**Kick-off: 1.5 kW AC servo motor with holding brake**

Builders of machine tools and handling axes ask us for a servo motor that keeps a vertical load in place when the power fails. We need an AC servo motor with brake and absolute encoder, at 10,000 a year. It sells in the middle of the market, so cost matters, but not ahead of reliability.

**Performance**
- 1.5 kW: 7.16 N m continuous at 2000 rpm in 40 °C air, 21.5 N m peak, 3000 rpm top speed, from a 200 V class three-phase drive.
- The brake holds at least 9 N m without power, is released by 24 V DC, and leaves at most 1° of free play at the shaft.
- Shaft loads: 490 N across, at the middle of the projecting shaft, and 196 N along it either way. Bearings last 20,000 h at 2000 rpm under these loads.
- Position: 23 bits a turn and 16 bits of turns, kept without a battery; 5 V, RS-485.

**Fixed interfaces**
- Flange 130 mm square; pilot 110 h7, 4 mm high; four 9 mm holes on a 145 mm circle, for M8 bolts with washers.
- Shaft 22 h6, projecting 55 mm; key 8 x 7 x 42; M5 end thread.
- Some customers fit a 30 x 45 x 7 oil seal. The standard motor has none.
- Customers' cables fit a nine-way MIL-DTL-5015 receptacle, shell 20, insert 20-18, and a ten-way JN2 receptacle. Both face upwards.

**Room, mass, environment**
- At most 200 mm behind the flange face and 130 mm above the shaft axis, without plugs. Nothing passes the flange's outline at the sides or below.
- At most 12 kg.
- Coolant spray: IP67 with plugs fitted, except at the shaft.

**Our shop**
We make electric motors. Dedicated tooling pays at this volume, but our pressure dies take thin walls only. Nobody should have to solder on a closed motor.

## Design

**What the brief turns into**

Rated power is 7.16 N m x 209 rad/s = 1500 W. The bearing centres come out at 15 and 143 mm behind the flange face. The 490 N acts 44.5 mm ahead of the front one, which therefore carries 490 x 172.5 / 128 = 660 N, and the rear one 170 N. Three things compete for 200 mm of length: the active iron, the brake and the encoder.

**Design decisions**

1. **Twelve separate teeth, eight poles.** A one-piece stator ring has to be wound through its slot openings, here 2.4 mm wide. A lane of that width for the needle takes about 16 of the 63 mm² that each coil side has. Room for 150 turns falls to about 112, and I need 129. So each tooth is its own stack of 112 sheets, 56 mm long, wound in the open and then joined into a ring.

2. **Winding.** Each coil has 129 turns of 0.6 mm wire, with four coils in parallel per phase, in star. With an estimated 0.95 T in the gap, skew included, torque per ampere is 3 x 2 x 129 x 0.95 x 0.056 x 0.0343 x 0.866 / √2 = 0.865 N m/A cold, and about 0.83 warm. Rated torque takes 8.6 A. Copper loss is 3 x 8.6² x 0.31 Ω = 69 W cold. At 3000 rpm the winding induces about 160 V, which leaves the drive some margin.

3. **Rotor.** Sixteen magnets sit in two rows on a 58 mm core. Twelve slots and eight poles cog 24 times a turn, every 15°, so the rows are offset by half of that, 7.5°. One lamination makes both rows: its key lies 3.75° off a pole, and half the stack is turned over. A 0.3 mm glass band holds the magnets and leaves 0.65 mm of air to the stator.

4. **Holding the stator.** The ring is 0.08 mm larger than its 121 mm bore. Aluminium outgrows steel by about 121 x 70 K x 9.5e-6 = 0.08 mm at 90 °C, so the shrink fit only centres the ring. Retaining compound over the whole back holds it and passes its heat. Peak torque asks 21,500 / 60.5 / (π x 121 x 56) = 0.017 MPa of the bond. A 0.15 mm fit would put up to 87 MPa of constant hoop tension in the housing, against 46.

5. **The brake goes round the rear bearing.** Placed one behind the other, the bearing starts where the brake ends, 13 mm further back, and the motor grows from 179 to 192 mm. That still fits, but spends most of the spare room and lengthens shaft and casting. Instead the brake's yoke has a 55 mm bore and sits on the boss that holds the 47 mm bearing.

6. **Brake torque.** Six springs of 15.4 N/mm, compressed 6.2 mm, give 95.5 N each. On two faces at a mean radius of 43 mm, with friction 0.4, the brake holds 6 x 95.5 x 0.4 x 2 x 0.043 = 19.7 N m. With friction 0.25 and springs down to 83 N it still holds 10.7 N m. Free play is 0.27° in the spline and 0.22° between armature and spacers. If the hub's light press fit creeps within its key's play, that adds 0.2°.

7. **Bearings.** A 6206 in front locates the shaft. A 6204 at the rear slides in its seat against a 260 N wave spring, so the shaft can grow and an inward push of 196 N never unloads the front bearing. An outward pull gives the front bearing 456 N of thrust: an equivalent load of about 1190 N against a catalogue 19.5 kN, or some 36,000 h at 2000 rpm.

8. **Shaft.** Carbon steel C45. At the drive keyway 18 mm remains: 21,500 / (π x 18³ / 16) = 19 MPa at peak torque. The 490 N adds 490 x 21 / (π x 18³ / 32) = 18 MPa of bending at the keyway's end. Even tripled for the notch, the two combine to about 112 MPa, against a fatigue strength of some 250 MPa. The 22 mm interface sets the size, not strength.

9. **Two aluminium housings, split at 104 mm.** The stator must enter from the rear, so a full-length body would still need a separate carrier for brake and rear bearing. With the split, the rear housing is that carrier. With cover and pedestal the castings weigh about 2.4 kg; in iron they would add some 4 kg and break the 12 kg limit. The bolt lobes are about 15 mm thick, too thick for our pressure dies, so both housings are gravity die-cast in A356. The thin cover and pedestal are pressure die-cast in A380. Between the lobes the body is 128 mm round, which leaves 8.5 mm from each mounting hole's centre for an M8 washer.

10. **Encoder.** A bought module with its own bearings sits on a 1:10 taper at the shaft's tail. A 0.3 mm spring-steel coupling lets its case follow the shaft but not turn, so the motor's bearing play is not read as angle.

11. **Sealing.** O-rings seal the spigot, cover and pedestal, squeezed 20, 25 and 27%, and these joints close metal to metal. Flat gaskets lie under the receptacles. All housing, cover and pedestal screws stand outside the seals.

**Leads without soldering at the end**

A ring-shaped board on the stator joins the 24 coil ends. Three phase leads and two brake leads rise through a rubber-lined window into the pedestal. There they make a loop, so the receptacle can be lifted out to take its crimped contacts. The earth lead ends in a lug on the front housing. Brake and encoder have plugs; the encoder's leads are soldered to their receptacle while the cover is still on the bench.

**Making**

- Housings: gravity die-cast, turned, milled, drilled, painted. Four slides form the outside, so the body has one section along its length.
- Cover and pedestal: die-cast, faced, drilled, painted.
- Laminations: stamped from 0.5 mm M400-50A.
- Shaft: turned, keyways milled, seats ground between its tapped centres.
- Brake yoke and hub: pressed from powder and sintered. Armature and fixed plate: blanked and ground. Disc: pressed phenolic friction compound, faced.
- Insulators and bobbin: moulded PBT-GF30. Liners: die-cut PET film faced with aramid paper. Grommet: moulded NBR.
- Connection board: four-layer FR4. Balance rings: blanked brass, bored. Brake springs: coiled. Spacers: turned steel, ground to length.
- Bought: magnets, bearings, encoder, receptacles, wire, rings, seals, keys, screws.

**Assembly**

1. Build and wind twelve teeth, join them, solder on the board, test and varnish.
2. Heat the front housing to 150 °C, fit and bond the stator, then fit dowel, grommet, front bearing and its ring.
3. Build the rotor, balance it, and press on brake hub and rear bearing.
4. Guide the rotor in from the rear and fit the front circlip.
5. Build the brake in a press and screw it into the rear housing.
6. Plug in the brake, hold it open with 24 V, turn the shaft until the spline engages, and bolt the housings together.
7. Fit earth lug, pedestal and power receptacle.
8. Fit the encoder, teach its angle, close the cover, test, and fit the drive key.

For service, the encoder is free once the cover, the plug, one M4 and two M3 screws are off, but it has to be pulled from its taper, which holds by itself. The brake comes out with the rear housing.

**Check against the brief**

| Target | Verdict |
|---|---|
| 7.16 N m continuous in 40 °C air | to be tested; 8.6 A by calculation |
| 21.5 N m peak, 3000 rpm | to be tested; about 28 A estimated at peak |
| Brake at least 9 N m | met by calculation: 10.7 N m in the worst case |
| Release at 24 V | to be tested |
| Free play 1° | 0.5° at nominal sizes, or 0.7° if the hub creeps; not shown with the tolerances of spline and guides, which have to be added |
| Shaft loads, 20,000 h | fatigue life met, about 36,000 h; grease life to be tested |
| Encoder | met by the bought module: 23 and 16 bits, no battery, RS-485, 5 V |
| Flange, shaft, seal seat, receptacles | met: 130 mm square, pilot 110 x 4, four 9 mm holes on 145; shaft 22 x 55, key 8 x 7 x 42, M5; seal seat 45 x 7; nine and ten ways, facing up |
| 200 mm behind the flange | met: 179 mm |
| 130 mm above the axis | met: 118 mm |
| Flange outline at sides and below | met: 130 mm across |
| 12 kg | met: 10.6 kg |
| IP67 except at the shaft | to be tested |
| No soldering on the closed motor | met |
| Middle-market cost | not costed |

**Trade-offs and open points**

- The brake has no wear adjustment. Its gap starts at 0.2 mm, and the magnet is estimated to open it up to 0.36 mm. It is for holding, not for repeated stops. A power failure in motion is one, so the number that 0.16 mm of wear allows must be worked out before release.
- The power contacts are rated 23 A, so peak current must stay brief. How brief is open: the time allowed at 28 A has to be worked out and set in the drive.
- When hot, the stator depends on its bond, so cleaning and curing need control.
- Without the optional seal, coolant at the shaft reaches the front bearing's shield, which keeps no liquid out. This stays open: a 6206-2RS has to replace the bearing, or buyers must confirm a dry shaft.

design.py (build123d, millimetres) builds the pieces and their assembly, and ends with product, the parts list, where each made piece names the folder of its shop programs. Its other words: bodies: what moves as one, the first standing still; joins: how the copies of a body hold; joints: a tree, each at 0 in the pose drawn; after: joints that move first; stops: copies that meet at the end of a range; springs: their two ends; cables: drawn only; order: each copy with the way it comes from, and how far; show: about six seconds of the product at work; stands: false if it is held, hung or bolted down; mounted: what a wall, door or bench holds; in_place: wound, tied or threaded where it sits; carries: the load of its use; yearly: how many are made in a year; spec: the ratings, loads, sizes and flows of such a product; drives: what moves each axis; tools: tool points with their payload. Part 1 of 2:

FILE: design.py
"""AC servo motor, 1.5 kW, 2000 rpm, 130 mm flange, with holding brake and absolute encoder.

Motor frame: z runs along the shaft from the flange face to the rear, y points up.
A name that ends in _Z is a station on that axis.
"""
import functools
from math import cos, radians, sin, sqrt, tan

from build123d import *


# ---- Castings
STOCK = 0.5  # on the machined faces of the pressure die castings
HOUSING_STOCK = 1.1  # both housings are gravity die castings, for their thick lobes
SLIDE_DRAFT, BORE_DRAFT, POCKET_DRAFT = 2, 1.5, 3  # four slides form the outside of each housing, so it has one section along its length
SIDE, WAIST_D = 130, 128  # the round wall in the notches leaves 8.5 round each mounting hole
LOBE, LOBE_R, NOTCH_R = 42, 4, 5  # each flat side ends in two lobes, 42 from its middle
LOBE_HOLE = (59, 36)
SEAM_EDGE, COVER_SEAM_EDGE = 0.4, 1  # chamfers at the two seams
GASKET_T, GASKET_GAP = 1, 0.8  # under the receptacles: free, and squeezed by their screws
PITCH = {2.5: 0.45, 3: 0.5, 4: 0.7, 5: 0.8}
CLEARANCE = {2.5: 2.9, 3: 3.4, 4: 4.5, 5: 5.5}

# ---- Front housing: 130 mm servo flange, pilot 110 h7, four M8 on 145
FLANGE_T, CORNER_D, FLANGE_CHAMFER = 11.5, 165, 0.8
PILOT_D, PILOT_H, RIM_D = 110, 4, 104
MOUNT_PCD, MOUNT_D = 145, 9
SPOT_FACE_D, SPOT_FACE_Z = 16.6, 10.5  # for an M8 bolt on an ISO 7089 washer
JACK_M, JACK_AT = 5, (61, 48)
RIBS, RIB_W, RIB_Z = 6, 8, -2.5
HUB_D, STEP_D, STEP_Z, POCKET_D, POCKET_Z = 54, 78, -1, 101, 5
SEAL_D, SEAL_Z, LIP_D = 45, 4.5, 42  # seat for a 30 x 45 x 7 oil seal
SEAM_Z = 104
FRONT_WALL_Z, FRONT_BOSS_D, FRONT_BOSS_Z = 12, 71, 27
WEB_W, WEB_Z = 6, 15
STATOR_D, STATOR_SHOULDER_D, STATOR_RELIEF_L = 121, 117, 3
SPIGOT_D, SPIGOT_L, SPIGOT_SEAT_L = 122, 5, 5.5
WINDOW_W, WINDOW_L, WINDOW_R, WINDOW_Z = 22, 13, 3.5, 91
GROMMET_WALL, GROMMET_BARB = 1, 0.6
SEAT_H, SEAT_PILOT_PLAY = 0.8, 0.4  # the pedestal stands on a milled seat, round a low pilot
EARTH_AT, EARTH_D, EARTH_H, EARTH_M, EARTH_SCREW_L = (-13.2, -6), 8, 6, 4, 8  # in the pedestal's frame
LUG_EYE, LUG_SHEET, LUG_BARREL, LOCK_WASHER = 8, 0.8, 3.4, (8, 4.3, 0.5)
DOWEL_D, DOWEL_L, DOWEL_IN, DOWEL_HOLE, DOWEL_HOLE_L = 4, 10, 6, 4.1, 5  # ISO 2338, clocks the rear housing
BOLT_M, BOLT_L, BOLT_TAP = 5, 20, 11.5

# ---- Rear housing
REAR_L, LUG_T, LUG_POCKET_R = 51, 10, 5
BOLT_SEAT_D = 9.6
PAD_L, PAD_H, PAD_R, PAD_Z = 25.5, 1.5, 2, 121.5
PAD_W, PAD_SHIFT = 60, 3  # its far end stops short of a bolt pocket
REAR_Z = SEAM_Z + REAR_L
REAR_BORE, REAR_WALL, REAR_BOSS_D, REAR_BOSS_L, REAR_HOLE = 116, 6, 55, 14, 38
BRAKE_SEAT_D, SPRING_SHOULDER = 113, 2.5
COVER_PILOT_D, COVER_PILOT_WALL, COVER_PILOT_H = 112, 2.5, 3.5
O_RING_BORE, O_RING_CORD, GROOVE_D, GROOVE_W, GROOVE_FROM = 119, 1.5, 119.6, 2, 1.5
SLIP = 0.04  # clearance of the pilots, off the male part

# ---- Encoder cover
LENGTH, COVER_PLATE_T, DRUM_D, DRUM_R, COVER_DRAFT = 179, 6, 117, 2, 2
BLOCK_X, BLOCK_W, BLOCK_Y, BLOCK_R, BLOCK_BLEND, ENCODER_PORT_Z = 30, 25, 67, 2, 4, 167
COVER_BORE, COVER_WALL, CHIMNEY_D = 112.4, 4, 15
COVER_M, COVER_SCREW_L, COVER_TAP = 4, 16, 11.5
COVER_CORD, COVER_RECESS_D, COVER_RECESS = 2, 117.4, 1.5  # O-ring 112 x 2 on the pilot, squeezed by 25%

# ---- Pedestal
POWER_PORT_Z, PEDESTAL_W, PEDESTAL_TOP, PEDESTAL_H, PEDESTAL_R = 81, 44, 38, 29, 2
FOOT_W, FOOT_L, FOOT_T, FOOT_M, FOOT_SCREW_L, FOOT_PITCH = 64, 38, 4.2, 4, 12, (56, 23)
FOOT_SHIFT = (PEDESTAL_W - FOOT_L) / 2  # the foot is flush with the rear wall
PEDESTAL_Y = SIDE / 2 + SEAT_H
SEAT_PILOT_Y = PEDESTAL_Y + HOUSING_STOCK
ROOM_W, ROOM_L, ROOM_R, ROOM_TOP, ROOM_TOP_R, ROOF_T, PORT_D = 38, 36, 8, 31, 14, 3.5, 28
FOOT_TAP, PORT_TAP, EARTH_TAP = 8.9, 7.1, 7.8
FOOT_GROOVE, FOOT_GROOVE_DEPTH = (43, 40, 10.5), 1.1  # centre line, for an O-ring 45 x 1.5 squeezed by 27%

# ---- Power receptacle: MIL-DTL-5015 shell 20, insert 20-18, thread 1 1/4-18 UNEF and bayonet
POWER_FLANGE, POWER_FLANGE_T, POWER_PITCH, POWER_M, POWER_SCREW_L = 38, 3, 29.4, 3, 10
POWER_H, POWER_THREAD_D, POWER_NOSE_D, POWER_BORE = 22.5, 31.75, 29.4, 26.8
POWER_THREAD_FROM, POWER_THREAD_PITCH, POWER_TURNS = 7.5, 1.41, 5
POWER_PIN_TOP, PHASE_PIN_D, SMALL_PIN_D = 17, 2.4, 1.6
PHASE_PINS = [(-7.7, 0), (0, 0), (7.7, 0)]  # U, V, W
SMALL_PINS = [(x, y) for y in (-5.5, 5.5) for x in (-5, 0, 5)]
POWER_INSERT_TOP, POWER_TAIL_D, POWER_TAIL_L, POWER_BARREL_L = 6, 27, 7, 5  # the crimp barrels lie within the insert
SHELL_WASHER = (6, 3.2, 0.4)  # serrated, to earth the shell
POWER_Y = PEDESTAL_Y + PEDESTAL_H + GASKET_GAP

# ---- Encoder receptacle: JN2 series, ten ways
SIGNAL_FLANGE, SIGNAL_FLANGE_T, SIGNAL_PITCH, SIGNAL_M, SIGNAL_SCREW_L = 24, 2, 18, 2.5, 8
SIGNAL_H, SIGNAL_NOSE_D, SIGNAL_BARREL_D, SIGNAL_BORE, SIGNAL_PIN_D, SIGNAL_PIN_TOP = 9, 12.4, 14, 10.8, 0.7, 6.5
SIGNAL_TONGUE, SIGNAL_LUG_W = (9, 0.7), 3  # the tongue's width and height
SIGNAL_PINS = [(2.2 * (k - (n - 1) / 2), y) for n, y in ((3, -2.2), (4, 0), (3, 2.2)) for k in range(n)]
SIGNAL_TAIL_D, SIGNAL_TAIL_L, SIGNAL_CUP_L, SIGNAL_TAP = 12.5, 6, 8.5, 6
SIGNAL_Y = BLOCK_Y + GASKET_GAP

# ---- Wires in ETFE
POWER_WIRE_D, BRAKE_WIRE_D, SIGNAL_WIRE_D, BEND = 1.8, 1.1, 0.9, 3.2  # AWG 16, 24 and 28; radius of the bends, in diameters
SLACK_Y, SLACK_Z, WINDOW_EXIT_Z = 69.3, 66.5, 87.5  # the leads' loop in the pedestal lets the receptacle out to take its contacts
PHASE_TURN, PHASE_RETURN_Y, BRAKE_TURN, BRAKE_RETURN_Y, BRAKE_LANES = (50.4, 101.3), 81, (54.8, 98.1), 78, (47.5, 44)
EARTH_LOOP = [(-13.2, 14.5, 7), (13.5, 14.5, 7), (13.5, 3.5, 11), (0, 5.5, 12.5)]  # in the pedestal's frame; the earth lead is the last to go taut
SIGNAL_LOOP = [(33, 19), (36, -10), (51, -6), (46, 20), (30, 36)]  # lets the cover off far enough to reach the plug

# ---- Bearings: bore, outside, width, inner ring's outside
FRONT_BEARING, FRONT_BEARING_Z = (30, 62, 16, 38), 7  # 6206-2Z
REAR_BEARING = (20, 47, 14, 28.6)  # 6204-2Z
FRONT_SEAT_PLAY, REAR_SEAT_PLAY = 0.02, 0.015  # H7, where the ring is bonded; G6, where it slides
BORE_CLIP_D, BORE_CLIP_T, BORE_CLIP_BEVEL, BORE_GROOVE_D = 65.2, 2, 15, 66  # the bevel wedges the ring against the bearing
FRONT_CLIP_T, FRONT_GROOVE_D, FRONT_GROOVE_W = 1.5, 28.6, 1.6  # DIN 471 30 x 1.5
CREEP_GROOVE_D = 49.4  # an O-ring centres the rear bearing in its warm seat, and keeps it from creeping
WAVE_D, WAVE_W, WAVE_T, WAVE_H, WAVE_PRESS, WAVES = 46.6, 3.6, 0.8, 2.5, 0.1, 4
BORE_CLIP_Z = FRONT_BEARING_Z + FRONT_BEARING[2]
WAVE_Z = REAR_Z - SPRING_SHOULDER - WAVE_H
REAR_BEARING_Z = WAVE_Z - REAR_BEARING[2]
CREEP_RING_Z = REAR_BEARING_Z + REAR_BEARING[2] / 2

# ---- Stator: twelve wound segments
SLOTS, SHEET_T, SHEETS, END_SHEETS, STACK_Z = 12, 0.5, 112, 6, 28
STACK_L = SHEETS * SHEET_T
STATOR_BORE, STATOR_SHRINK = 69.2, 0.08  # the shrink centres the ring; retaining compound holds it and passes its heat when the housing is hot
BACK_GROOVE_W, BACK_GROOVE_DEPTH = 4.1, 2
TOOTH_W, TIP_W, NECK_R, TIP_ANGLE, YOKE_R, SLOT_R = 12, 15.6, 37.5, 40, 52, 0.75
JOINT_R, JOINT_RIB, JOINT_PLAY, PEG_R, PEG_HOLE = 57, 1, 0.05, 55.5, 3
LINER_T, LINER_LIP = 0.25, 2.4
FLAP_GAP, FLAP_TIP_R, FLAP_OVER = 0.03, 37, 5  # each liner closes over its coil, so that two films lie between the phases
SKIRT_T, SKIRT_L, END_RECESS = 0.95, 2.8, 1.05  # the insulator's skirts lap under the liners: 3 mm of creepage from coil to iron
INSULATOR_WALL, INSULATOR_D, SADDLE_H, SADDLE_OPENING, PEG_L, MOULD_DRAFT = 1.5, 114.4, 2.5, 8, 2.5, 1
INNER_CHEEK, OUTER_CHEEK, TAB = (18, 7.5), (26, 9.5), (3, 2.5)  # width, height
COIL_STEPS, COIL_BUILDS, COIL_OHMS = (38, 42.5, 47, 51.2), (3.6, 4.8, 6), 1.25  # room for 150 turns of 0.664 over the enamel; 129 are wound
RING_BOARD_D, RING_BOARD_BORE, BOARD_T = 113, 72, 1.6
TAB_HOLE, COIL_LEAD_AT, COIL_LEAD_HOLE, PHASE_LEAD_Y, PHASE_LEAD_HOLE = 3.6, (48.5, 7), 1, 40.5, 2.2
STAR_POINT = (0, -PHASE_LEAD_Y)  # where the winding's resistance is tested
TAB_R = COIL_STEPS[-1] + INSULATOR_WALL / 2
RING_BOARD_Z = STACK_Z + STACK_L + OUTER_CHEEK[1]

# ---- Rotor: eight poles in two rows
POLES, SKEW, CORE_D, CORE_BORE = 8, 7.5, 58, 32.1
CORE_KEY_W, CORE_KEY_H, POLE_RIB_W, POLE_RIB_H = 4.9, 1.5, 1.2, 0.8
MAGNET_T, MAGNET_EDGE, MAGNET_ARC, GLUE_LINE, BAND_T = 4.6, 1.5, 42, 0.05, 0.3
BALANCE_D, BALANCE_T = 56, 2

# ---- Brake
BRAKE_D, YOKE_L, COIL_POCKET, COIL_POCKET_L = 112, 30, (74, 95), 25
BRAKE_PCD, BRAKE_M, PLATE_SCREW_L, YOKE_SCREW_L, PLATE_TAP, YOKE_TAP = 103.5, 4, 25, 14, 10.5, 9.2
BRAKE_SCREWS, LEAD_ANGLE = 30, 60  # angle of the first of three screws on each side; angle of the coil's leads
SPRINGS, SPRING_PCD, SPRING_D, SPRING_WIRE, SPRING_COILS, SPRING_FREE = 6, 64.5, 7.2, 1.4, 13, 31.4
SPRING_POCKET_D, SPRING_POCKET_L = 7.5, 25
BRAKE_GAP, ARMATURE_T, ARMATURE_BORE, PLATE_T, PLATE_BORE = 0.2, 5.8, 55, 4.8, 58  # the disc is faced, and armature and spacers are ground, which holds the gap within 0.04
DISC_D, DISC_T, DISC_BAND_BORE, DISC_RELIEF, DISC_LEAD_IN = 94, 5, 78, 0.25, 0.8
SPLINES, SPLINE_ROOT, SPLINE_TIP, SPLINE_W, SPLINE_R, FLANK_PLAY, TIP_PLAY = 12, 48, 54, 6, 0.6, 0.06, 0.25  # plays a side
SPLINE_L, SPLINE_LEAD_IN, BRAKE_HUB_L, BRAKE_HUB_NECK, BRAKE_HUB_Z, HUB_KEYWAY, HUB_KEY_PLAY = 9.5, 4, 17.5, 38, 99, 3.3, 0.05
HUB_KEYWAY_R, HUB_LEAD_IN = 0.7, 0.7  # the keyway's corners are as round as the key's chamfers allow; the lead-in clears the shaft's unground fillet
SPACER_D, SPACER_BORE, SPACER_SEAT_D, SPACER_SEAT_L, SPACER_SPIGOT_L, GUIDE_PLAY = 8, 4.3, 6, 3, 2, 0.2
BOBBIN_WALL, BOBBIN_L, BOBBIN_BORE, BOBBIN_D, BRAKE_COIL_D = 1.3, 24.5, 74.4, 94.5, 94.4  # room for 24 layers of 52 turns
LEAD_SLOT_W, SOCKET, SOCKET_R, SOCKET_SUNK, SOCKET_PITCH = 6, (5, 8, 7), 53, 1, 2.5  # SOCKET: radial, across, long
SPACER_L = BRAKE_GAP + ARMATURE_T + DISC_T
YOKE_Z = REAR_Z - REAR_WALL - YOKE_L
ARMATURE_Z = YOKE_Z - BRAKE_GAP - ARMATURE_T
DISC_Z = ARMATURE_Z - DISC_T
PLATE_Z = DISC_Z - PLATE_T
SOCKET_Z = PLATE_Z + SOCKET_SUNK
SPRING_L = SPRING_POCKET_L + BRAKE_GAP

# ---- Shaft: end 22 h6 with a DIN 332-D centre M5; bearing seats k5
SHAFT_D, SHAFT_OUT, SHOULDER_Z, SHOULDER_R, SHAFT_CHAMFER, SEAL_LAND_D = 22, 55, -4, 1.5, 1, 29.9
END_M, END_TAP, END_CENTRE_D = 5, 13, 8.8
KEY_W, KEY_H, KEY_DEPTH, KEY_L, KEY_FROM, HUB_KEY_L = 8, 7, 4, 42, 4.5, 14  # DIN 6885 A
KEYWAY_W = KEY_W - 0.03  # P9, tight on the key
SHAFT_ANGLE = -35
SEAT_FIT, RING_FIT, HUB_FIT, RUN_FIT, EDGE, SMALL_EDGE = 0.01, 0.06, 0.015, 0.02, 0.5, 0.3
COLLAR_D, CORE_SEAT_D, CORE_SEAT_Z, NECK_D, HUB_SEAT_D = 36, 32, 88, 28, 25
CORE_KEYWAY_W, CORE_KEYWAY_DEPTH = 5, 1.8
SHAFT_CLIP_T, SHAFT_GROOVE_D, SHAFT_GROOVE_W = 1.2, 23.9, 1.3  # DIN 471 25 x 1.2
TAIL_D, TAPER_Z, TAPER_L, TAPER = 9, 153.5, 10, 1 / 10  # the 9 mm taper of hollow-shaft encoders
TAIL_M, TAIL_SCREW_L, TAIL_TAP, TAIL_CENTRE_D = 4, 10, 9.5, 5.5
TAIL_Z, TAIL_END_D = TAPER_Z + TAPER_L, TAIL_D - TAPER * TAPER_L
COLLAR_Z = STACK_Z - BALANCE_T
SHAFT_CLIP_Z = BRAKE_HUB_Z + BRAKE_HUB_L

# ---- Encoder: a calibrated module with its own bearings, on a spring-steel stator coupling
ENCODER_D, ENCODER_H, ENCODER_LIFT, ENCODER_HOLE = 46, 17, 2, 8
TETHER_PCD, TETHER_W, TETHER_T, TETHER_M, TETHER_SCREW_L = 60, 9, 0.3, 3, 5
TETHER_BORE, TETHER_LIFT = 41, 0.9  # the coupling's ring lies free between the wall and the case, so that the case follows the shaft
ENCODER_HUB_D, ENCODER_HUB_L, DRAW_GAP, ENCODER_HUB_WEB, HEAD_BORE = 12, 17.5, 0.5, 2, 7.6
HEADER_R, HEADER_ANGLE, HEADER_Z, HEADER, WAYS, WAY_PITCH = 24, 55, 165.5, (9.5, 4.1, 4.25), 5, 1.25
PLUG_OUT, PLUG_GRIP = 2.5, 0.04
HUB_SCREW_Z = TAIL_Z + DRAW_GAP + ENCODER_HUB_WEB


# ======== Sketches and features that several pieces share

def slope(length, degrees):
    return length * tan(radians(degrees))


def polar(r, degrees, side=0):
    """A point r out along a ray, and `side` to the left of it."""
    a = radians(degrees)
    return r * cos(a) - side * sin(a), r * sin(a) + side * cos(a)


def outline(*corners):
    """A face from corners (x, y), or (x, y, radius) where they are rounded."""
    face = Face(Wire.make_polygon([c[:2] for c in corners]))
    for x, y, radius in (c for c in corners if len(c) == 3):
        face = face.fillet_2d(radius, [face.vertices().sort_by_distance((x, y, 0))[0]])
    return face if face.normal_at().Z > 0 else -face


def section(*corners):
    """Half a lengthwise section, from corners (r, z), to revolve about z."""
    return Plane.XZ * outline(*corners)


def annulus(outside, bore, z=0):
    with BuildSketch(Plane.XY.offset(z)) as ring:
        Circle(outside / 2)
        Circle(bore / 2, mode=Mode.SUBTRACT)
    return ring.sketch


def sleeve(outside, bore, length, edge):
    """Section of a ring with its four edges chamfered."""
    a, b = bore / 2, outside / 2
    return section((a + edge, 0), (b - edge, 0), (b, edge), (b, length - edge), (b - edge, length), (a + edge, length), (a, length - edge), (a, edge))


def drill_depth(m, thread):
    return thread + 1.6 * PITCH[m]


def tapped_hole(m, thread):
    """A blind hole, tapped so deep, at each open location."""
    CounterBoreHole((m - PITCH[m]) / 2, m / 2, thread, drill_depth(m, thread))


def square(pitch):
    return [(i * pitch / 2, j * pitch / 2) for i, j in ((-1, -1), (1, -1), (1, 1), (-1, 1))]


def pinwheel(hand):
    """One hole in every second lobe: hand -1 for the housing bolts, +1 for the cover screws."""
    return [polar(LOBE_HOLE[0], 90 * k, hand * LOBE_HOLE[1]) for k in range(4)]


def body_section(z):
    """The body's outline: a round wall with four flat sides, whose flanks have draft."""
    root = LOBE + slope(SIDE / 4, SLIDE_DRAFT)
    with BuildSketch(Plane.XY.offset(z)) as body:
        Circle(WAIST_D / 2)
        with PolarLocations(0, 4):
            add(outline((SIDE / 4, -root), (SIDE / 2, -LOBE, LOBE_R), (SIDE / 2, LOBE, LOBE_R), (SIDE / 4, root)))
        fillet([v for v in body.vertices() if max(abs(v.X), abs(v.Y)) < SIDE / 2 - 2 * LOBE_R], NOTCH_R)
    return body.sketch


def top_plane(y, z=0, x=0):
    """A plane on top of the motor. Its own z points up, its y to the rear."""
    return Plane(origin=(x, y, z), x_dir=(-1, 0, 0), z_dir=(0, 1, 0))


# ======== Housings

@functools.cache
def front_casting():
    stock = HOUSING_STOCK
    end, mouth, corner = SEAM_Z + stock, STATOR_D / 2 - stock, CORNER_D / 2 + stock
    foot = mouth - slope(end - FRONT_WALL_Z, BORE_DRAFT)
    boss, bore = FRONT_BOSS_D / 2, FRONT_BEARING[1] / 2 - stock
    with BuildPart() as casting:
        # Flange, its corners clipped; its back has draft
        with BuildSketch(Plane.XY.offset(-stock)):
            Rectangle(SIDE, SIDE)
        extrude(amount=2 * FLANGE_T)
        chamfer(casting.edges().group_by(Axis.Z)[0], FLANGE_CHAMFER + stock)
        revolve(section((0, -stock), (corner, -stock), (corner, FLANGE_T), (0, FLANGE_T + slope(corner, SLIDE_DRAFT))), Axis.Z, mode=Mode.INTERSECT)
        # Body
        extrude(body_section(FLANGE_T), end - FLANGE_T)
        chamfer(casting.edges().group_by(Axis.Z)[-1], SEAM_EDGE + stock)
        # Pilot and its rim
        revolve(section((0, 0), (0, RIB_Z), (RIM_D / 2 - 0.2, RIB_Z), (RIM_D / 2, -PILOT_H), (PILOT_D / 2 + stock, -PILOT_H),
                        (PILOT_D / 2 + stock + slope(PILOT_H, POCKET_DRAFT), 0)), Axis.Z)
        # Six pockets between the ribs, and the step that covers the bearing
        with BuildSketch(Plane.XY.offset(RIB_Z)) as pockets:
            add(annulus(POCKET_D, HUB_D))
            with PolarLocations(POCKET_D / 4 + RIB_W, RIBS, 90):
                Rectangle(POCKET_D / 2, RIB_W, mode=Mode.SUBTRACT)
            fillet(pockets.vertices(), 1)
        extrude(amount=POCKET_Z - RIB_Z, taper=POCKET_DRAFT, mode=Mode.SUBTRACT)
        revolve(section((0, STEP_Z), (STEP_D / 2, STEP_Z, 0.5), (STEP_D / 2 + slope(POCKET_Z + 1 - STEP_Z, POCKET_DRAFT), POCKET_Z + 1), (0, POCKET_Z + 1)), Axis.Z)
        # Room for the stator, and bearing boss; the sprue fills the shaft hole
        revolve(section((0, FRONT_BEARING_Z + stock), (bore - slope(FRONT_BOSS_Z - FRONT_BEARING_Z, 2), FRONT_BEARING_Z + stock, 1.5),
                        (bore, FRONT_BOSS_Z), (boss, FRONT_BOSS_Z, 0.8), (boss + slope(FRONT_BOSS_Z - FRONT_WALL_Z, 2.2), FRONT_WALL_Z, 2),
                        (foot, FRONT_WALL_Z, 2), (mouth, end), (0, end)), Axis.Z, mode=Mode.SUBTRACT)
        # Webs from the boss to the wall
        with BuildSketch(Plane.XY.offset(FRONT_WALL_Z - 1)):
            with PolarLocations((boss - 2 + STATOR_D / 2) / 2, RIBS):
                Rectangle(STATOR_D / 2 - boss + 2, WEB_W)
        extrude(amount=WEB_Z - FRONT_WALL_Z + 1, taper=POCKET_DRAFT)
        # Pad for the pedestal's seat, and the earth boss
        extrude(top_plane(SIDE / 2, POWER_PORT_Z) * pedestal_base(), SEAT_H + stock, taper=POCKET_DRAFT)
        with BuildSketch(top_plane(SIDE / 2, POWER_PORT_Z)), Locations(EARTH_AT):
            Circle(EARTH_D / 2 + slope(EARTH_H, POCKET_DRAFT))
        extrude(amount=EARTH_H + stock, taper=POCKET_DRAFT)
    return casting.part


def flange_turning():
    """Corners (r, z) of pilot, flange face and the flange's corners, which the lathe grips for the bores."""
    pilot, corner = PILOT_D / 2, CORNER_D / 2
    return [(pilot - EDGE, -PILOT_H), (pilot, EDGE - PILOT_H), (pilot, 0), (corner - FLANGE_CHAMFER, 0), (corner, FLANGE_CHAMFER), (corner, FLANGE_T + 1)]


def front_bore():
    """Corners (r, z) of what is bored from the rear: spigot seat, stator seat, its shoulder, and room for the insulators."""
    return [(SPIGOT_D / 2 + EDGE, SEAM_Z), (SPIGOT_D / 2, SEAM_Z - 2 * EDGE), (SPIGOT_D / 2, SEAM_Z - SPIGOT_SEAT_L),
            (STATOR_D / 2, SEAM_Z - SPIGOT_SEAT_L - 2 * EDGE), (STATOR_D / 2, STACK_Z), (STATOR_SHOULDER_D / 2, STACK_Z),
            (STATOR_SHOULDER_D / 2, STACK_Z - STATOR_RELIEF_L), (STATOR_SHOULDER_D / 2 - 2, STACK_Z - STATOR_RELIEF_L - 2)]


def front_bearing_bore():
    r = (FRONT_BEARING[1] + FRONT_SEAT_PLAY) / 2
    return [(r + EDGE, FRONT_BOSS_Z), (r, FRONT_BOSS_Z - EDGE), (r, FRONT_BEARING_Z), (LIP_D / 2, FRONT_BEARING_Z), (LIP_D / 2, SEAL_Z)]


def bevel(d):
    """Thickness of the bevelled ring, and width of its groove, at diameter d."""
    return BORE_CLIP_T - slope((d - FRONT_BEARING[1]) / 2, BORE_CLIP_BEVEL)


def bevelled_section(d, z=0):
    return section((0, z), (d / 2, z), (d / 2, z + bevel(d)), (FRONT_BEARING[1] / 2, z + BORE_CLIP_T), (0, z + BORE_CLIP_T))


def seal_bore():
    return [(SEAL_D / 2 + EDGE, RIB_Z), (SEAL_D / 2, RIB_Z + EDGE), (SEAL_D / 2, SEAL_Z)]


def foot_holes():
    """In the pedestal's frame."""
    return [(i * FOOT_PITCH[0] / 2, FOOT_SHIFT + j * FOOT_PITCH[1] / 2) for i, j in ((-1, -1), (1, -1), (1, 1), (-1, 1))]


def seat_pilot():
    """Width, length and corner radius of what the cutter leaves standing within the pedestal's seat."""
    return ROOM_W - 2 * SEAT_PILOT_PLAY, ROOM_L - 2 * SEAT_PILOT_PLAY, ROOM_R


def dowel():
    return pinwheel(1)[0]


def jack_holes():
    return [(-JACK_AT[0], JACK_AT[1]), (JACK_AT[0], -JACK_AT[1])]


def make_front_housing():
    with BuildPart() as housing:
        add(front_casting())
        # Turned: flange face and pilot, rear face, bores, groove for the retaining ring
        revolve(section(*flange_turning(), (SIDE, FLANGE_T + 1), (SIDE, -PILOT_H)), Axis.Z, mode=Mode.SUBTRACT)
        split(bisect_by=Plane.XY.offset(SEAM_Z), keep=Keep.BOTTOM)
        for bore, inside in ((front_bore(), STATOR_D / 3), (front_bearing_bore(), 0), (seal_bore(), 0)):
            revolve(section((inside, bore[0][1]), *bore, (inside, bore[-1][1])), Axis.Z, mode=Mode.SUBTRACT)
        revolve(bevelled_section(BORE_GROOVE_D, BORE_CLIP_Z), Axis.Z, mode=Mode.SUBTRACT)
        # Mounting holes with their spot faces, and jacking holes
        with BuildSketch():
            with PolarLocations(MOUNT_PCD / 2, 4, 45):
                Circle(MOUNT_D / 2)
            with Locations(jack_holes()):
                Circle(JACK_M / 2)
        extrude(amount=2 * FLANGE_T, mode=Mode.SUBTRACT)
        with BuildSketch(Plane.XY.offset(SPOT_FACE_Z)), PolarLocations(MOUNT_PCD / 2, 4, 45):
            Circle(SPOT_FACE_D / 2)
        extrude(amount=SEAM_Z, mode=Mode.SUBTRACT)
        # Threads for the housing bolts, and the dowel's hole
        with Locations(Plane.XY.offset(SEAM_Z)):
            with Locations(pinwheel(-1)):
                tapped_hole(BOLT_M, BOLT_TAP)
            with Locations(dowel()):
                Hole(DOWEL_D / 2, DOWEL_IN + 1)
        # On top: the pedestal's seat, face of the earth boss, window for the leads, the earth screw's thread
        with BuildSketch(top_plane(PEDESTAL_Y, POWER_PORT_Z)):
            Rectangle(SIDE, SIDE)
            RectangleRounded(*seat_pilot(), mode=Mode.SUBTRACT)
        extrude(amount=EARTH_H, mode=Mode.SUBTRACT)
        split(bisect_by=top_plane(SIDE / 2 + EARTH_H), keep=Keep.BOTTOM)
        with BuildSketch(top_plane(SEAT_PILOT_Y, WINDOW_Z)):
            RectangleRounded(WINDOW_W, WINDOW_L, WINDOW_R)
        extrude(amount=-SIDE / 8, mode=Mode.SUBTRACT)
        with Locations(top_plane(SIDE / 2 + EARTH_H, POWER_PORT_Z)), Locations(EARTH_AT):
            tapped_hole(EARTH_M, EARTH_TAP)
        # Blind threads for the pedestal
        with Locations(top_plane(PEDESTAL_Y, POWER_PORT_Z)), Locations(foot_holes()):
            tapped_hole(FOOT_M, FOOT_TAP)
    return housing.part


def bolt_pocket():
    """The room for a housing bolt's head. A slide forms it, so its end and its floor have draft toward +x."""
    (x, y), r = LOBE_HOLE, LUG_POCKET_R
    with BuildPart() as pocket:
        with BuildSketch(Plane(origin=(x, -y, LUG_T + EDGE)).rotated((0, SLIDE_DRAFT, 0))):
            add(outline((-r, -3 * r), (2 * r, -3 * r), (2 * r, r + slope(3 * r, SLIDE_DRAFT)), (-r, r, r)))
        extrude(amount=REAR_L, dir=(0, 0, 1))
    return pocket.part


@functools.cache
def rear_casting():
    stock = HOUSING_STOCK
    end, wall = REAR_L + stock, REAR_L - REAR_WALL - stock
    tip, boss_tip = -SPIGOT_L - stock, REAR_L - REAR_WALL - REAR_BOSS_L
    boss, bore, pilot = REAR_BOSS_D / 2 + stock, REAR_BEARING[1] / 2 - stock, COVER_PILOT_D / 2
    shoulder = REAR_L - SPRING_SHOULDER - stock
    with BuildPart() as casting:
        extrude(body_section(-stock), end + stock)
        chamfer(casting.edges().group_by(Axis.Z)[0], SEAM_EDGE + stock)
        chamfer(casting.edges().group_by(Axis.Z)[-1], COVER_SEAM_EDGE + stock)
        with PolarLocations(0, 4):
            add(bolt_pocket(), mode=Mode.SUBTRACT)
        # Raised pad
        with BuildSketch(top_plane(SIDE / 2, PAD_Z - SEAM_Z, -PAD_SHIFT)):
            RectangleRounded(PAD_W, PAD_L, PAD_R)
        extrude(amount=PAD_H, taper=10)
        fillet(casting.faces().sort_by(Axis.Y)[-1].edges(), 0.8)
        # Spigot, and pilot for the cover
        revolve(section((0, 0), (0, tip), (SPIGOT_D / 2 + stock - slope(-tip, POCKET_DRAFT), tip), (SPIGOT_D / 2 + stock, 0)), Axis.Z)
        revolve(section((pilot - COVER_PILOT_WALL - 2 * stock, REAR_L), (pilot + 2 * stock, REAR_L), (pilot + stock, end + COVER_PILOT_H),
                        (pilot - COVER_PILOT_WALL - stock, end + COVER_PILOT_H)), Axis.Z)
        # Room for the brake, and bearing boss; the sprue fills the shaft hole
        revolve(section((0, tip), (REAR_BORE / 2, tip), (REAR_BORE / 2 - slope(wall - tip, BORE_DRAFT), wall, 1.5), (boss + slope(REAR_BOSS_L, 2.5), wall, 1.5),
                        (boss, boss_tip), (bore, boss_tip), (bore - slope(shoulder - boss_tip, 2.3), shoulder, 1.5), (0, shoulder)), Axis.Z, mode=Mode.SUBTRACT)
    return casting.part


def spigot():
    """Corners (r, z) of the turned spigot, from its tip."""
    r = (SPIGOT_D - SLIP) / 2
    return [(r - EDGE, -SPIGOT_L), (r, EDGE - SPIGOT_L), (r, 0)]


def cover_pilot():
    r = COVER_PILOT_D / 2
    return [(r - EDGE, REAR_L + COVER_PILOT_H), (r, REAR_L + COVER_PILOT_H - EDGE), (r, REAR_L)]


def rear_bearing_bore():
    r, mouth, shoulder = (REAR_BEARING[1] + REAR_SEAT_PLAY) / 2, REAR_L - REAR_WALL - REAR_BOSS_L, REAR_L - SPRING_SHOULDER
    return [(r + EDGE, mouth), (r, mouth + EDGE), (r, shoulder), (REAR_HOLE / 2, shoulder), (REAR_HOLE / 2, REAR_L)]


def make_rear_housing():
    with BuildPart() as housing:
        add(rear_casting())
        # Turned: spigot with its O-ring groove, both joint faces, bearing seat with its O-ring groove
        revolve(section((0, -SPIGOT_L), *spigot(), (SIDE, 0), (SIDE, -2 * SPIGOT_L), (0, -2 * SPIGOT_L)), Axis.Z, mode=Mode.SUBTRACT)
        extrude(annulus(SIDE, GROOVE_D, GROOVE_FROM - SPIGOT_L), GROOVE_W, mode=Mode.SUBTRACT)
        split(bisect_by=Plane.XY.offset(REAR_L + COVER_PILOT_H), keep=Keep.BOTTOM)
        revolve(section(*cover_pilot(), (SIDE, REAR_L), (SIDE, REAR_L + COVER_PILOT_H)), Axis.Z, mode=Mode.SUBTRACT)
        with BuildSketch(Plane.XY.offset(REAR_L)):
            Circle(COVER_PILOT_D / 2 - COVER_PILOT_WALL)
        extrude(amount=COVER_PILOT_H, mode=Mode.SUBTRACT)
        bore = rear_bearing_bore()
        revolve(section((0, bore[0][1]), *bore, (0, bore[-1][1])), Axis.Z, mode=Mode.SUBTRACT)
        with Locations((0, 0, CREEP_RING_Z - SEAM_Z)):
            Cylinder(CREEP_GROOVE_D / 2, GROOVE_W, mode=Mode.SUBTRACT)
        # Milled: seat and pilot for the brake
        extrude(annulus(BRAKE_SEAT_D, REAR_BOSS_D - 2 * SLIP, REAR_L - REAR_WALL), -REAR_BOSS_L, mode=Mode.SUBTRACT)
        # Holes for the housing bolts, the dowel, the brake, the encoder and the cover
        with Locations(Plane.XY.offset(REAR_L)), Locations(pinwheel(-1)):
            CounterBoreHole(CLEARANCE[BOLT_M] / 2, BOLT_SEAT_D / 2, REAR_L - LUG_T, REAR_L)
        with BuildSketch(), Locations(dowel()):
            Circle(DOWEL_HOLE / 2)
        extrude(amount=DOWEL_HOLE_L, mode=Mode.SUBTRACT)
        with BuildSketch(Plane.XY.offset(REAR_L)):
            with PolarLocations(SPRING_PCD / 2, 3, BRAKE_SCREWS):
                Circle(CLEARANCE[BRAKE_M] / 2)
            with PolarLocations(TETHER_PCD / 2, 2):
                Circle(TETHER_M / 2)
        extrude(amount=-REAR_WALL, mode=Mode.SUBTRACT)
        with Locations(Plane.XY.offset(REAR_L)), Locations(pinwheel(1)):
            tapped_hole(COVER_M, COVER_TAP)
    return housing.part


def cover_room():
    depth = LENGTH - REAR_Z - COVER_WALL
    return section((0, -STOCK), (COVER_BORE / 2 + slope(STOCK + COVER_PILOT_H, COVER_DRAFT), -STOCK),
                   (COVER_BORE / 2 - slope(depth - COVER_PILOT_H, COVER_DRAFT), depth, 2), (0, depth))


def chimney():
    """The cored passage from the encoder receptacle down into the cover."""
    with BuildPart() as core:
        with BuildSketch(top_plane(BLOCK_Y + STOCK, ENCODER_PORT_Z - REAR_Z, BLOCK_X)):
            Circle(CHIMNEY_D / 2)
        extrude(amount=-BLOCK_Y / 2, taper=COVER_DRAFT)
    return core.part


@functools.cache
def cover_casting():
    length, drum = LENGTH - REAR_Z, DRUM_D / 2
    with BuildPart() as casting:
        extrude(body_section(-STOCK), COVER_PLATE_T + STOCK, taper=COVER_DRAFT)
        fillet(casting.edges().group_by(Axis.Z)[-1], 0.8)
        revolve(section((0, COVER_PLATE_T), (drum, COVER_PLATE_T), (drum - slope(length - COVER_PLATE_T, COVER_DRAFT), length, DRUM_R), (0, length)), Axis.Z)
        fillet(casting.edges().filter_by(lambda e: e.is_closed and abs(e.center().Z - COVER_PLATE_T) < 0.01), 1.5)
        # Block for the receptacle
        left, right, root = BLOCK_X - BLOCK_W / 2, BLOCK_X + BLOCK_W / 2, SIDE / 4
        lean, back = slope(length, MOULD_DRAFT), length - 0.3
        with BuildSketch(top_plane(root)):
            add(outline((-left, -STOCK), (-right, -STOCK), (lean - right, back, BLOCK_R), (-left - lean, back, BLOCK_R)))
        extrude(amount=BLOCK_Y + STOCK - root)
        # Blends from the block's flanks into the drum
        with BuildSketch(Plane.XY.offset(COVER_PLATE_T / 2)) as blend:
            Circle(drum)
            add(outline((left + 0.3, root), (right - 0.3, root), (right - 0.3, SIDE / 2 - 1), (left + 0.3, SIDE / 2 - 1)))
            fillet([v for v in blend.vertices() if root < v.Y < drum], BLOCK_BLEND)
        extrude(amount=length - DRUM_R - COVER_PLATE_T / 2, taper=COVER_DRAFT)
        # Room for the encoder
        revolve(cover_room(), Axis.Z, mode=Mode.SUBTRACT)
        add(chimney(), mode=Mode.SUBTRACT)
    return casting.part


def make_encoder_cover():
    with BuildPart() as cover:
        add(cover_casting())
        # Milled: joint face, recess for the O-ring, and the receptacle's seat
        split(bisect_by=Plane.XY, keep=Keep.TOP)
        Cylinder(COVER_RECESS_D / 2, 2 * COVER_RECESS, mode=Mode.SUBTRACT)
        split(bisect_by=top_plane(BLOCK_Y), keep=Keep.BOTTOM)
        with Locations(pinwheel(1)):
            Hole(CLEARANCE[COVER_M] / 2, COVER_PLATE_T)
        with Locations(top_plane(BLOCK_Y, ENCODER_PORT_Z - REAR_Z, BLOCK_X)), Locations(square(SIGNAL_PITCH)):
            tapped_hole(SIGNAL_M, SIGNAL_TAP)
    return cover.part


def pedestal_base():
    with BuildSketch() as base:
        RectangleRounded(PEDESTAL_W, PEDESTAL_W, PEDESTAL_R)
        with Locations((0, FOOT_SHIFT)):
            RectangleRounded(FOOT_W, FOOT_L, 1)
    return base.sketch


def pedestal_room():
    with BuildPart() as room:
        with BuildSketch(Plane.XY.offset(-STOCK)):
            RectangleRounded(ROOM_W, ROOM_L, ROOM_R)
        with BuildSketch(Plane.XY.offset(PEDESTAL_H - ROOF_T)):
            RectangleRounded(ROOM_TOP, ROOM_TOP, ROOM_TOP_R)
        loft(ruled=True)
        with BuildSketch(Plane.XY.offset(PEDESTAL_H - ROOF_T)):
            Circle(PORT_D / 2)
        extrude(amount=ROOF_T + STOCK, taper=POCKET_DRAFT)
    return room.part


@functools.cache
def pedestal_casting():
    knee = PEDESTAL_W - 2 * slope(FOOT_T + STOCK, COVER_DRAFT)
    with BuildPart() as casting:
        extrude(Pos(0, 0, -STOCK) * pedestal_base(), FOOT_T + STOCK, taper=COVER_DRAFT)
        with BuildSketch(Plane.XY.offset(FOOT_T)):
            RectangleRounded(knee, knee, PEDESTAL_R - (PEDESTAL_W - knee) / 2)
        with BuildSketch(Plane.XY.offset(PEDESTAL_H + STOCK)):
            RectangleRounded(PEDESTAL_TOP, PEDESTAL_TOP, PEDESTAL_R)
        loft(ruled=True)
        # Room for the leads
        add(pedestal_room(), mode=Mode.SUBTRACT)
    return casting.part


def make_pedestal():
    with BuildPart() as pedestal:
        add(pedestal_casting())
        # Milled: both sealing faces, and the groove for the O-ring
        split(bisect_by=Plane.XY, keep=Keep.TOP)
        with BuildSketch():
            RectangleRounded(*[size + grow for size, grow in zip(FOOT_GROOVE, (GROOVE_W, GROOVE_W, GROOVE_W / 2))])
            RectangleRounded(*[size - grow for size, grow in zip(FOOT_GROOVE, (GROOVE_W, GROOVE_W, GROOVE_W / 2))], mode=Mode.SUBTRACT)
        extrude(amount=FOOT_GROOVE_DEPTH, mode=Mode.SUBTRACT)
        split(bisect_by=Plane.XY.offset(PEDESTAL_H), keep=Keep.BOTTOM)
        with Locations(foot_holes()):
            Hole(CLEARANCE[FOOT_M] / 2, FOOT_T)
        with Locations(Plane.XY.offset(PEDESTAL_H)), Locations(square(POWER_PITCH)):
            tapped_hole(POWER_M, PORT_TAP)
    return pedestal.part


# ======== Gaskets

def make_pedestal_gasket():
    """An O-ring, as it lies in the pedestal's groove."""
    groove = RectangleRounded(*FOOT_GROOVE).wire()
    with BuildPart() as gasket:
        with BuildSketch(Plane(groove @ 0, z_dir=groove % 0)):
            Circle(O_RING_CORD / 2)
        sweep(path=groove)
    return gasket.part


def grommet_opening():
    with BuildSketch() as opening:
        RectangleRounded(WINDOW_W - 2 * GROMMET_WALL, WINDOW_L - 2 * GROMMET_WALL, WINDOW_R - GROMMET_WALL)
    return opening.sketch


def make_grommet():
    """Lines the window. Its flange lies on the housing, and a barb at each end springs out under the bore."""
    w, bore = GROMMET_WALL, STATOR_D / 2 - 0.1
    with BuildPart() as grommet:
        with BuildSketch():
            RectangleRounded(WINDOW_W + 2 * GROMMET_BARB, WINDOW_L, WINDOW_R)
        extrude(amount=-SIDE / 8)
        with Locations((0, 0, -SEAT_PILOT_Y)):
            Cylinder(bore, 2 * WINDOW_L, rotation=(90, 0, 0), mode=Mode.INTERSECT)
        with BuildSketch():
            RectangleRounded(WINDOW_W, WINDOW_L, WINDOW_R)
        extrude(amount=-SIDE / 8)
        with Locations((0, 0, -SEAT_PILOT_Y)):
            Cylinder(bore - w, 2 * WINDOW_L, rotation=(90, 0, 0), mode=Mode.SUBTRACT)
        with BuildSketch():
            RectangleRounded(WINDOW_W + 2 * w, WINDOW_L + 2 * w, WINDOW_R + w)
        extrude(amount=w)
        extrude(grommet_opening(), SIDE / 8, both=True, mode=Mode.SUBTRACT)
    return grommet.part


def flange_sketch(side, pitch, m, bore=0):
    with BuildSketch() as flange:
        RectangleRounded(side, side, side / 14)
        with Locations(square(pitch)):
            Circle(CLEARANCE[m] / 2, mode=Mode.SUBTRACT)
        if bore:
            Circle(bore / 2, mode=Mode.SUBTRACT)
    return flange.sketch


def make_power_gasket():
    with BuildPart() as gasket:
        extrude(flange_sketch(POWER_FLANGE - 1, POWER_PITCH, POWER_M, PORT_D), GASKET_T)
    return gasket.part


def make_signal_gasket():
    with BuildPart() as gasket:
        extrude(flange_sketch(SIGNAL_FLANGE - 0.5, SIGNAL_PITCH, SIGNAL_M, CHIMNEY_D), GASKET_T)
    return gasket.part


# ======== Receptacles

def make_power_receptacle():
    # The shell and its insulating insert are one solid, and the thread is a row of rings
    crest, root, nose = POWER_THREAD_D / 2, POWER_THREAD_D / 2 - 0.75, POWER_NOSE_D / 2
    thread = [corner for k in range(POWER_TURNS) for z in [POWER_THREAD_FROM + k * POWER_THREAD_PITCH]
              for corner in ((crest, z), (root, z + 0.55), (root, z + 0.7), (crest, z + 1.25))][:-1]
    with BuildPart() as shell:
        extrude(flange_sketch(POWER_FLANGE, POWER_PITCH, POWER_M), POWER_FLANGE_T)
        fillet(shell.faces().sort_by(Axis.Z)[-1].outer_wire().edges(), 0.6)
        revolve(section((0, -POWER_TAIL_L), (POWER_TAIL_D / 2, -POWER_TAIL_L), (POWER_TAIL_D / 2, 1), (crest, 1), *thread, (nose, thread[-1][1] + 0.3),
                        (nose, POWER_H - 0.3), (nose - 0.3, POWER_H), (POWER_BORE / 2, POWER_H), (POWER_BORE / 2, POWER_INSERT_TOP), (0, POWER_INSERT_TOP)), Axis.Z)
        # Three bayonet ramps
        with BuildPart(mode=Mode.PRIVATE) as ramp:
            for k in range(7):
                with BuildSketch(Plane.XZ.rotated((0, 0, 13 * k))), Locations((nose + 0.4, POWER_H - 5.8 + 0.14 * k * k)):
                    Rectangle(2, 3)
            loft()
        with PolarLocations(0, 3, -40):
            add(ramp.part, mode=Mode.SUBTRACT)
        # Polarising key, and cavities for the contacts
        with BuildSketch(Plane.XY.offset(POWER_INSERT_TOP)), Locations((0, -POWER_BORE / 2)):
            Rectangle(2.4, 2.2)
        extrude(amount=POWER_H - POWER_INSERT_TOP - 2)
        for pins, d in ((PHASE_PINS, PHASE_PIN_D), (SMALL_PINS, SMALL_PIN_D)):
            with Locations(pins):
                Hole(d / 2)
            with BuildSketch(), Locations(pins):
                Circle(0.7 * d)
            extrude(amount=-POWER_TAIL_L, mode=Mode.SUBTRACT)
    return shell.part


def contact(d, top, face, tail, cup):
    """A pin with a round nose. The insert holds it between a collar on its face and the barrel or cup that takes the wire."""
    collar = [(d / 2, face), (0.7 * d, face), (0.7 * d, face + d / 2), (d / 2, face + d / 2)]
    with BuildPart() as pin:
        revolve(section((0, -cup), (0.7 * d, -cup), (0.7 * d, -tail), (d / 2, -tail), *collar, (d / 2, top, 0.45 * d), (0, top)), Axis.Z)
    return pin.part


def make_phase_contact():
    return contact(PHASE_PIN_D, POWER_PIN_TOP, POWER_INSERT_TOP, 0, POWER_BARREL_L)


def make_small_contact():
    return contact(SMALL_PIN_D, POWER_PIN_TOP, POWER_INSERT_TOP, 0, POWER_BARREL_L)


def make_signal_contact():
    return contact(SIGNAL_PIN_D, SIGNAL_PIN_TOP, SIGNAL_FLANGE_T, SIGNAL_TAIL_L, SIGNAL_CUP_L)


def make_signal_receptacle():
    # The shell and its insulating insert are one solid
    barrel, nose, bore = SIGNAL_BARREL_D / 2, SIGNAL_NOSE_D / 2, SIGNAL_BORE / 2
    with BuildPart() as shell:
        extrude(flange_sketch(SIGNAL_FLANGE, SIGNAL_PITCH, SIGNAL_M), SIGNAL_FLANGE_T)
        fillet(shell.faces().sort_by(Axis.Z)[-1].outer_wire().edges(), 0.4)
        revolve(section((0, -SIGNAL_TAIL_L), (SIGNAL_TAIL_D / 2, -SIGNAL_TAIL_L), (SIGNAL_TAIL_D / 2, 1), (barrel, 1), (barrel, SIGNAL_H / 2), (nose, SIGNAL_H - 2.5),
                        (nose, SIGNAL_H), (bore, SIGNAL_H), (bore, SIGNAL_FLANGE_T), (0, SIGNAL_FLANGE_T)), Axis.Z)
        # A tongue on the rim keys the plug, and a lug on each side takes its latch
        with BuildSketch(Plane.XY.offset(SIGNAL_H)):
            add(annulus(SIGNAL_NOSE_D, SIGNAL_BORE))
            Rectangle(SIGNAL_TONGUE[0], SIGNAL_NOSE_D, align=(Align.CENTER, Align.MIN), mode=Mode.INTERSECT)
        extrude(amount=SIGNAL_TONGUE[1])
        with BuildSketch(Plane.XZ):
            add(outline((nose - 0.4, SIGNAL_H / 2), (barrel + 0.3, SIGNAL_H / 2), (barrel + 0.3, SIGNAL_H - 2.5), (nose - 0.4, SIGNAL_H - 0.5)))
            mirror(about=Plane.YZ)
        extrude(amount=SIGNAL_LUG_W / 2, both=True)
        with Locations(SIGNAL_PINS):
            Hole(SIGNAL_PIN_D / 2)
    return shell.part


def make_earth_lug():
    with BuildPart() as lug:
        with BuildSketch():
            Circle(LUG_EYE / 2)
            Rectangle(LUG_EYE, 3, align=(Align.MIN, Align.CENTER))
            Circle(EARTH_M / 2 + 0.15, mode=Mode.SUBTRACT)
        extrude(amount=LUG_SHEET)
        with BuildSketch(Plane.YZ.offset(LUG_EYE)), Locations((0, LUG_BARREL / 2 + 0.1)):
            Circle(LUG_BARREL / 2)
        extrude(amount=-3.5)
    return lug.part


# ======== Stator

def slot_side(recess, tip_y, yoke_y):
    """Corners of one side of a slot, `recess` into the iron: from tip_y on the tooth's tip, up the tooth, to yoke_y on the yoke."""
    neck, y, yoke = NECK_R - slope(recess, TIP_ANGLE / 2), TOOTH_W / 2 - recess, YOKE_R + recess
    return [(neck - slope(tip_y - y, 90 - TIP_ANGLE), tip_y), (neck, y, SLOT_R + recess), (yoke, y, SLOT_R + recess), (yoke, yoke_y)]

def slot_strip(thickness, yoke_y):
    """A strip along one side of a slot. It lies in the iron's place."""
    tip_y = TOOTH_W / 2 + polar(LINER_LIP, TIP_ANGLE)[1]
    return outline(*slot_side(0, tip_y, yoke_y), *reversed(slot_side(thickness, tip_y - polar(thickness, TIP_ANGLE)[0], yoke_y)))


def segment_sheet(recess):
    half, tip_y = 180 / SLOTS, TIP_W / 2 - recess
    tip, *slot = slot_side(recess, tip_y, slope(YOKE_R + recess, half))
    side = [(STATOR_BORE / 2 - 3, tip_y), (*tip, 0.3), *slot, polar(STATOR_D / 2 + 5, half)]
    with BuildPart() as lamination:
        with BuildSketch():
            add(outline(*[(x, -y, *r) for x, y, *r in side], *reversed(side)))
            Circle((STATOR_D + STATOR_SHRINK) / 2, mode=Mode.INTERSECT)
            Circle(STATOR_BORE / 2, mode=Mode.SUBTRACT)
            # Rib and groove for the neighbours, hole for the stacking pin and the insulator's peg
            with Locations(polar(JOINT_R, half)):
                Circle(JOINT_RIB)
            with Locations(polar(JOINT_R, -half)):
                Circle(JOINT_RIB + JOINT_PLAY, mode=Mode.SUBTRACT)
            with Locations((PEG_R, 0)):
                Circle(PEG_HOLE / 2, mode=Mode.SUBTRACT)
            # Groove by which the winding machine holds the stack, and the fixture clocks the ring in the housing
            with Locations((STATOR_D / 2, 0)):
                RectangleRounded(2 * BACK_GROOVE_DEPTH, BACK_GROOVE_W, 0.3, mode=Mode.SUBTRACT)
        extrude(amount=SHEET_T)
    return lamination.part


def make_stator_lamination():
    return segment_sheet(0)


def make_end_lamination():
    """Leaves room for the insulator's skirts."""
    return segment_sheet(END_RECESS)


def flap_corner(inset):
    """Where a face of the liner, `inset` from its outside, turns from the yoke along the slot's middle."""
    x, half = YOKE_R - inset, 180 / SLOTS
    return x, slope(x, half) - (FLAP_GAP + inset) / cos(radians(half))


def liner_side(inset):
    """Corners of that face: from the tooth's tip, up the tooth, along the yoke, and back over the coil."""
    tip_y = TOOTH_W / 2 + polar(LINER_LIP, TIP_ANGLE)[1] + polar(inset, TIP_ANGLE)[0]
    *tooth, corner = slot_side(-inset, tip_y, flap_corner(inset)[1])
    return [*tooth, (*corner, SLOT_R - inset), polar(FLAP_TIP_R, 180 / SLOTS, -FLAP_GAP - inset)]


def flap_length():
    """The flap's long part, which also parts the coils' ends; it begins clear of the bend."""
    return (Vector(flap_corner(0)) - Vector(liner_side(0)[-1])).length - 3 * SLOT_R


def make_slot_liner():
    # Drawn closed; the flap stands open while the tooth is wound
    with BuildPart() as liner:
        extrude(outline(*liner_side(0), *reversed(liner_side(LINER_T))), STACK_L)
        with BuildSketch(Plane.XY.offset(-FLAP_OVER).rotated((0, 0, 180 / SLOTS))), Locations((FLAP_TIP_R, -FLAP_GAP)):
            Rectangle(flap_length(), LINER_T, align=(Align.MIN, Align.MAX))
        extrude(amount=STACK_L + 2 * FLAP_OVER)
    return liner.part


def make_resin():
    """Fills the opening in an insulator's saddle, and leads the coil's heat into the tooth."""
    inner, outer = COIL_STEPS[0], COIL_STEPS[-1]
    with BuildPart() as resin:
        with BuildSketch(), Locations(((inner + outer) / 2, 0)):
            RectangleRounded(outer - inner - INSULATOR_WALL, SADDLE_OPENING, 1)
        extrude(amount=SADDLE_H, taper=-MOULD_DRAFT)
    return resin.part


def make_insulator():
    inner, outer, w = COIL_STEPS[0], COIL_STEPS[-1], INSULATOR_WALL
    with BuildPart() as insulator:
        # Saddle, over which the coil turns; its opening takes the resin
        with BuildSketch(Plane.YZ.offset(inner - w / 2)):
            add(outline((-TOOTH_W / 2 - LINER_T, 0), (TOOTH_W / 2 + LINER_T, 0), (TOOTH_W / 2 + LINER_T, SADDLE_H, SADDLE_H - 0.1), (-TOOTH_W / 2 - LINER_T, SADDLE_H, SADDLE_H - 0.1)))
        extrude(amount=outer - inner + w)
        add(make_resin(), mode=Mode.SUBTRACT)
        # Plate on the yoke
        with BuildSketch():
            with Locations((outer + w / 2, 0)):
                Rectangle(INSULATOR_D / 4, OUTER_CHEEK[0] - 1, align=(Align.MIN, Align.CENTER))
            Circle(INSULATOR_D / 2, mode=Mode.INTERSECT)
        extrude(amount=w, taper=MOULD_DRAFT)
        # Cheeks; the outer one has a tab for the connection board
        for r, (width, height) in ((inner - w / 2, INNER_CHEEK), (TAB_R, OUTER_CHEEK), (TAB_R, (TAB[0], OUTER_CHEEK[1] + TAB[1]))):
            with BuildSketch(), Locations((r, 0)):
                Rectangle(w, width)
            extrude(amount=height, taper=MOULD_DRAFT)
        # Skirts, which reach into both slots, and a peg
        with BuildSketch():
            add(slot_strip(SKIRT_T, OUTER_CHEEK[0] / 2 - 0.6))
            mirror(about=Plane.XZ)
        extrude(amount=SKIRT_L, dir=(0, 0, -1), taper=MOULD_DRAFT)
        with BuildSketch(), Locations((PEG_R, 0)):
            Circle(PEG_HOLE / 2 - 0.1)
        extrude(amount=-PEG_L, taper=POCKET_DRAFT)
    return insulator.part


def make_coil():
    # The room that the turns fill, as one solid
    w, l = TOOTH_W + 2 * LINER_T, STACK_L + 2 * SADDLE_H
    with BuildPart() as coil:
        for start, end, build in zip(COIL_STEPS, COIL_STEPS[1:], COIL_BUILDS):
            with BuildSketch(Plane.YZ.offset(start)):
                RectangleRounded(w + 2 * build, l + 2 * build, SADDLE_H - 0.1 + build)
                RectangleRounded(w, l, SADDLE_H - 0.1, mode=Mode.SUBTRACT)
            extrude(amount=end - start)
    return coil.part


def coil_leads():
    """Start and finish of each coil, on the connection board."""
    return [[polar(COIL_LEAD_AT[0], 360 / SLOTS * k, side * COIL_LEAD_AT[1]) for side in (-1, 1)] for k in range(SLOTS)]


def phase_leads():
    return [(-x, PHASE_LEAD_Y) for x, _ in PHASE_PINS]


def make_connection_board():
    with BuildPart() as board:
        with BuildSketch():
            add(annulus(RING_BOARD_D, RING_BOARD_BORE))
            with PolarLocations(TAB_R, SLOTS):
                Circle(TAB_HOLE / 2, mode=Mode.SUBTRACT)
            with Locations([lead for pair in coil_leads() for lead in pair]):
                Circle(COIL_LEAD_HOLE / 2, mode=Mode.SUBTRACT)
            with Locations([*phase_leads(), STAR_POINT]):
                Circle(PHASE_LEAD_HOLE / 2, mode=Mode.SUBTRACT)
        extrude(amount=BOARD_T)
    return board.part


# ======== Rotor

def shaft_front():
    """Corners (r, z) from the drive end to the collar."""
    end, land, seat = SHAFT_D / 2, SEAL_LAND_D / 2, (FRONT_BEARING[0] + SEAT_FIT) / 2
    return [(end - SHAFT_CHAMFER, -SHAFT_OUT), (end, SHAFT_CHAMFER - SHAFT_OUT), (end, SHOULDER_Z, SHOULDER_R), (land - EDGE, SHOULDER_Z), (land, SHOULDER_Z + EDGE),
            (land, FRONT_BEARING_Z - 1), (seat, FRONT_BEARING_Z - EDGE), (seat, BORE_CLIP_Z, EDGE), (COLLAR_D / 2, BORE_CLIP_Z)]


def shaft_rear():
    """Corners (r, z) from the encoder end to the collar."""
    tail, seat, hub = TAIL_D / 2, (REAR_BEARING[0] + SEAT_FIT) / 2, (HUB_SEAT_D + HUB_FIT) / 2
    core, journal_end = (CORE_SEAT_D + RING_FIT) / 2, WAVE_Z + EDGE
    return [(TAIL_END_D / 2, TAIL_Z), (tail, TAPER_Z), (tail, journal_end, EDGE), (seat - EDGE, journal_end), (seat, journal_end - EDGE), (seat, REAR_BEARING_Z, EDGE),
            (hub - EDGE, REAR_BEARING_Z), (hub, REAR_BEARING_Z - EDGE), (hub, BRAKE_HUB_Z, EDGE), (NECK_D / 2, BRAKE_HUB_Z), (NECK_D / 2, CORE_SEAT_Z, EDGE),
            (core - EDGE, CORE_SEAT_Z), (core, CORE_SEAT_Z - 2 * EDGE), (core, COLLAR_Z, EDGE), (COLLAR_D / 2, COLLAR_Z)]


def keyways():
    """Width, floor's radius, first and last station of each keyway; all three face +x."""
    return [(KEYWAY_W, SHAFT_D / 2 - KEY_DEPTH, KEY_FROM - SHAFT_OUT, KEY_FROM - SHAFT_OUT + KEY_L),
            (CORE_KEYWAY_W, CORE_SEAT_D / 2 - CORE_KEYWAY_DEPTH, STACK_Z - CORE_KEYWAY_W / 2, CORE_SEAT_Z + CORE_KEYWAY_W),
            (KEYWAY_W, HUB_SEAT_D / 2 - KEY_DEPTH, BRAKE_HUB_Z + 1, BRAKE_HUB_Z + 1 + HUB_KEY_L)]


def make_shaft():
    with BuildPart() as shaft:
        revolve(section((0, -SHAFT_OUT), *shaft_front(), *reversed(shaft_rear()), (0, TAIL_Z)), Axis.Z)
        extrude(annulus(COLLAR_D, FRONT_GROOVE_D, FRONT_BEARING_Z), -FRONT_GROOVE_W, mode=Mode.SUBTRACT)
        extrude(annulus(COLLAR_D, SHAFT_GROOVE_D, SHAFT_CLIP_Z), SHAFT_GROOVE_W, mode=Mode.SUBTRACT)
        for width, floor, start, end in keyways():
            with BuildSketch(Plane.YZ.offset(floor)), Locations((0, (start + end) / 2)):
                SlotOverall(end - start, width, rotation=90)
            extrude(amount=KEY_H, mode=Mode.SUBTRACT)
        # A tapped centre hole in each end
        for face, m, thread, centre in ((Plane.YX.offset(SHAFT_OUT), END_M, END_TAP, END_CENTRE_D), (Plane.XY.offset(TAIL_Z), TAIL_M, TAIL_TAP, TAIL_CENTRE_D)):
            with Locations(face):
                tapped_hole(m, thread)
                CounterSinkHole(m / 2, centre / 2, thread, 60)
    return shaft.part


def make_rotor_lamination():
    with BuildPart() as lamination:
        with BuildSketch():
            add(annulus(CORE_D, CORE_BORE))
            # Ribs between the magnets. The poles lie half the skew off the key, so a stack turned over gives the second row.
            with PolarLocations(CORE_D / 2, POLES, SKEW / 2 + 180 / POLES):
                RectangleRounded(2 * POLE_RIB_H, POLE_RIB_W, 0.3)
            with Locations((CORE_SEAT_D / 2, 0)):
                RectangleRounded(2 * CORE_KEY_H, CORE_KEY_W, 0.3)
        extrude(amount=SHEET_T)
    return lamination.part
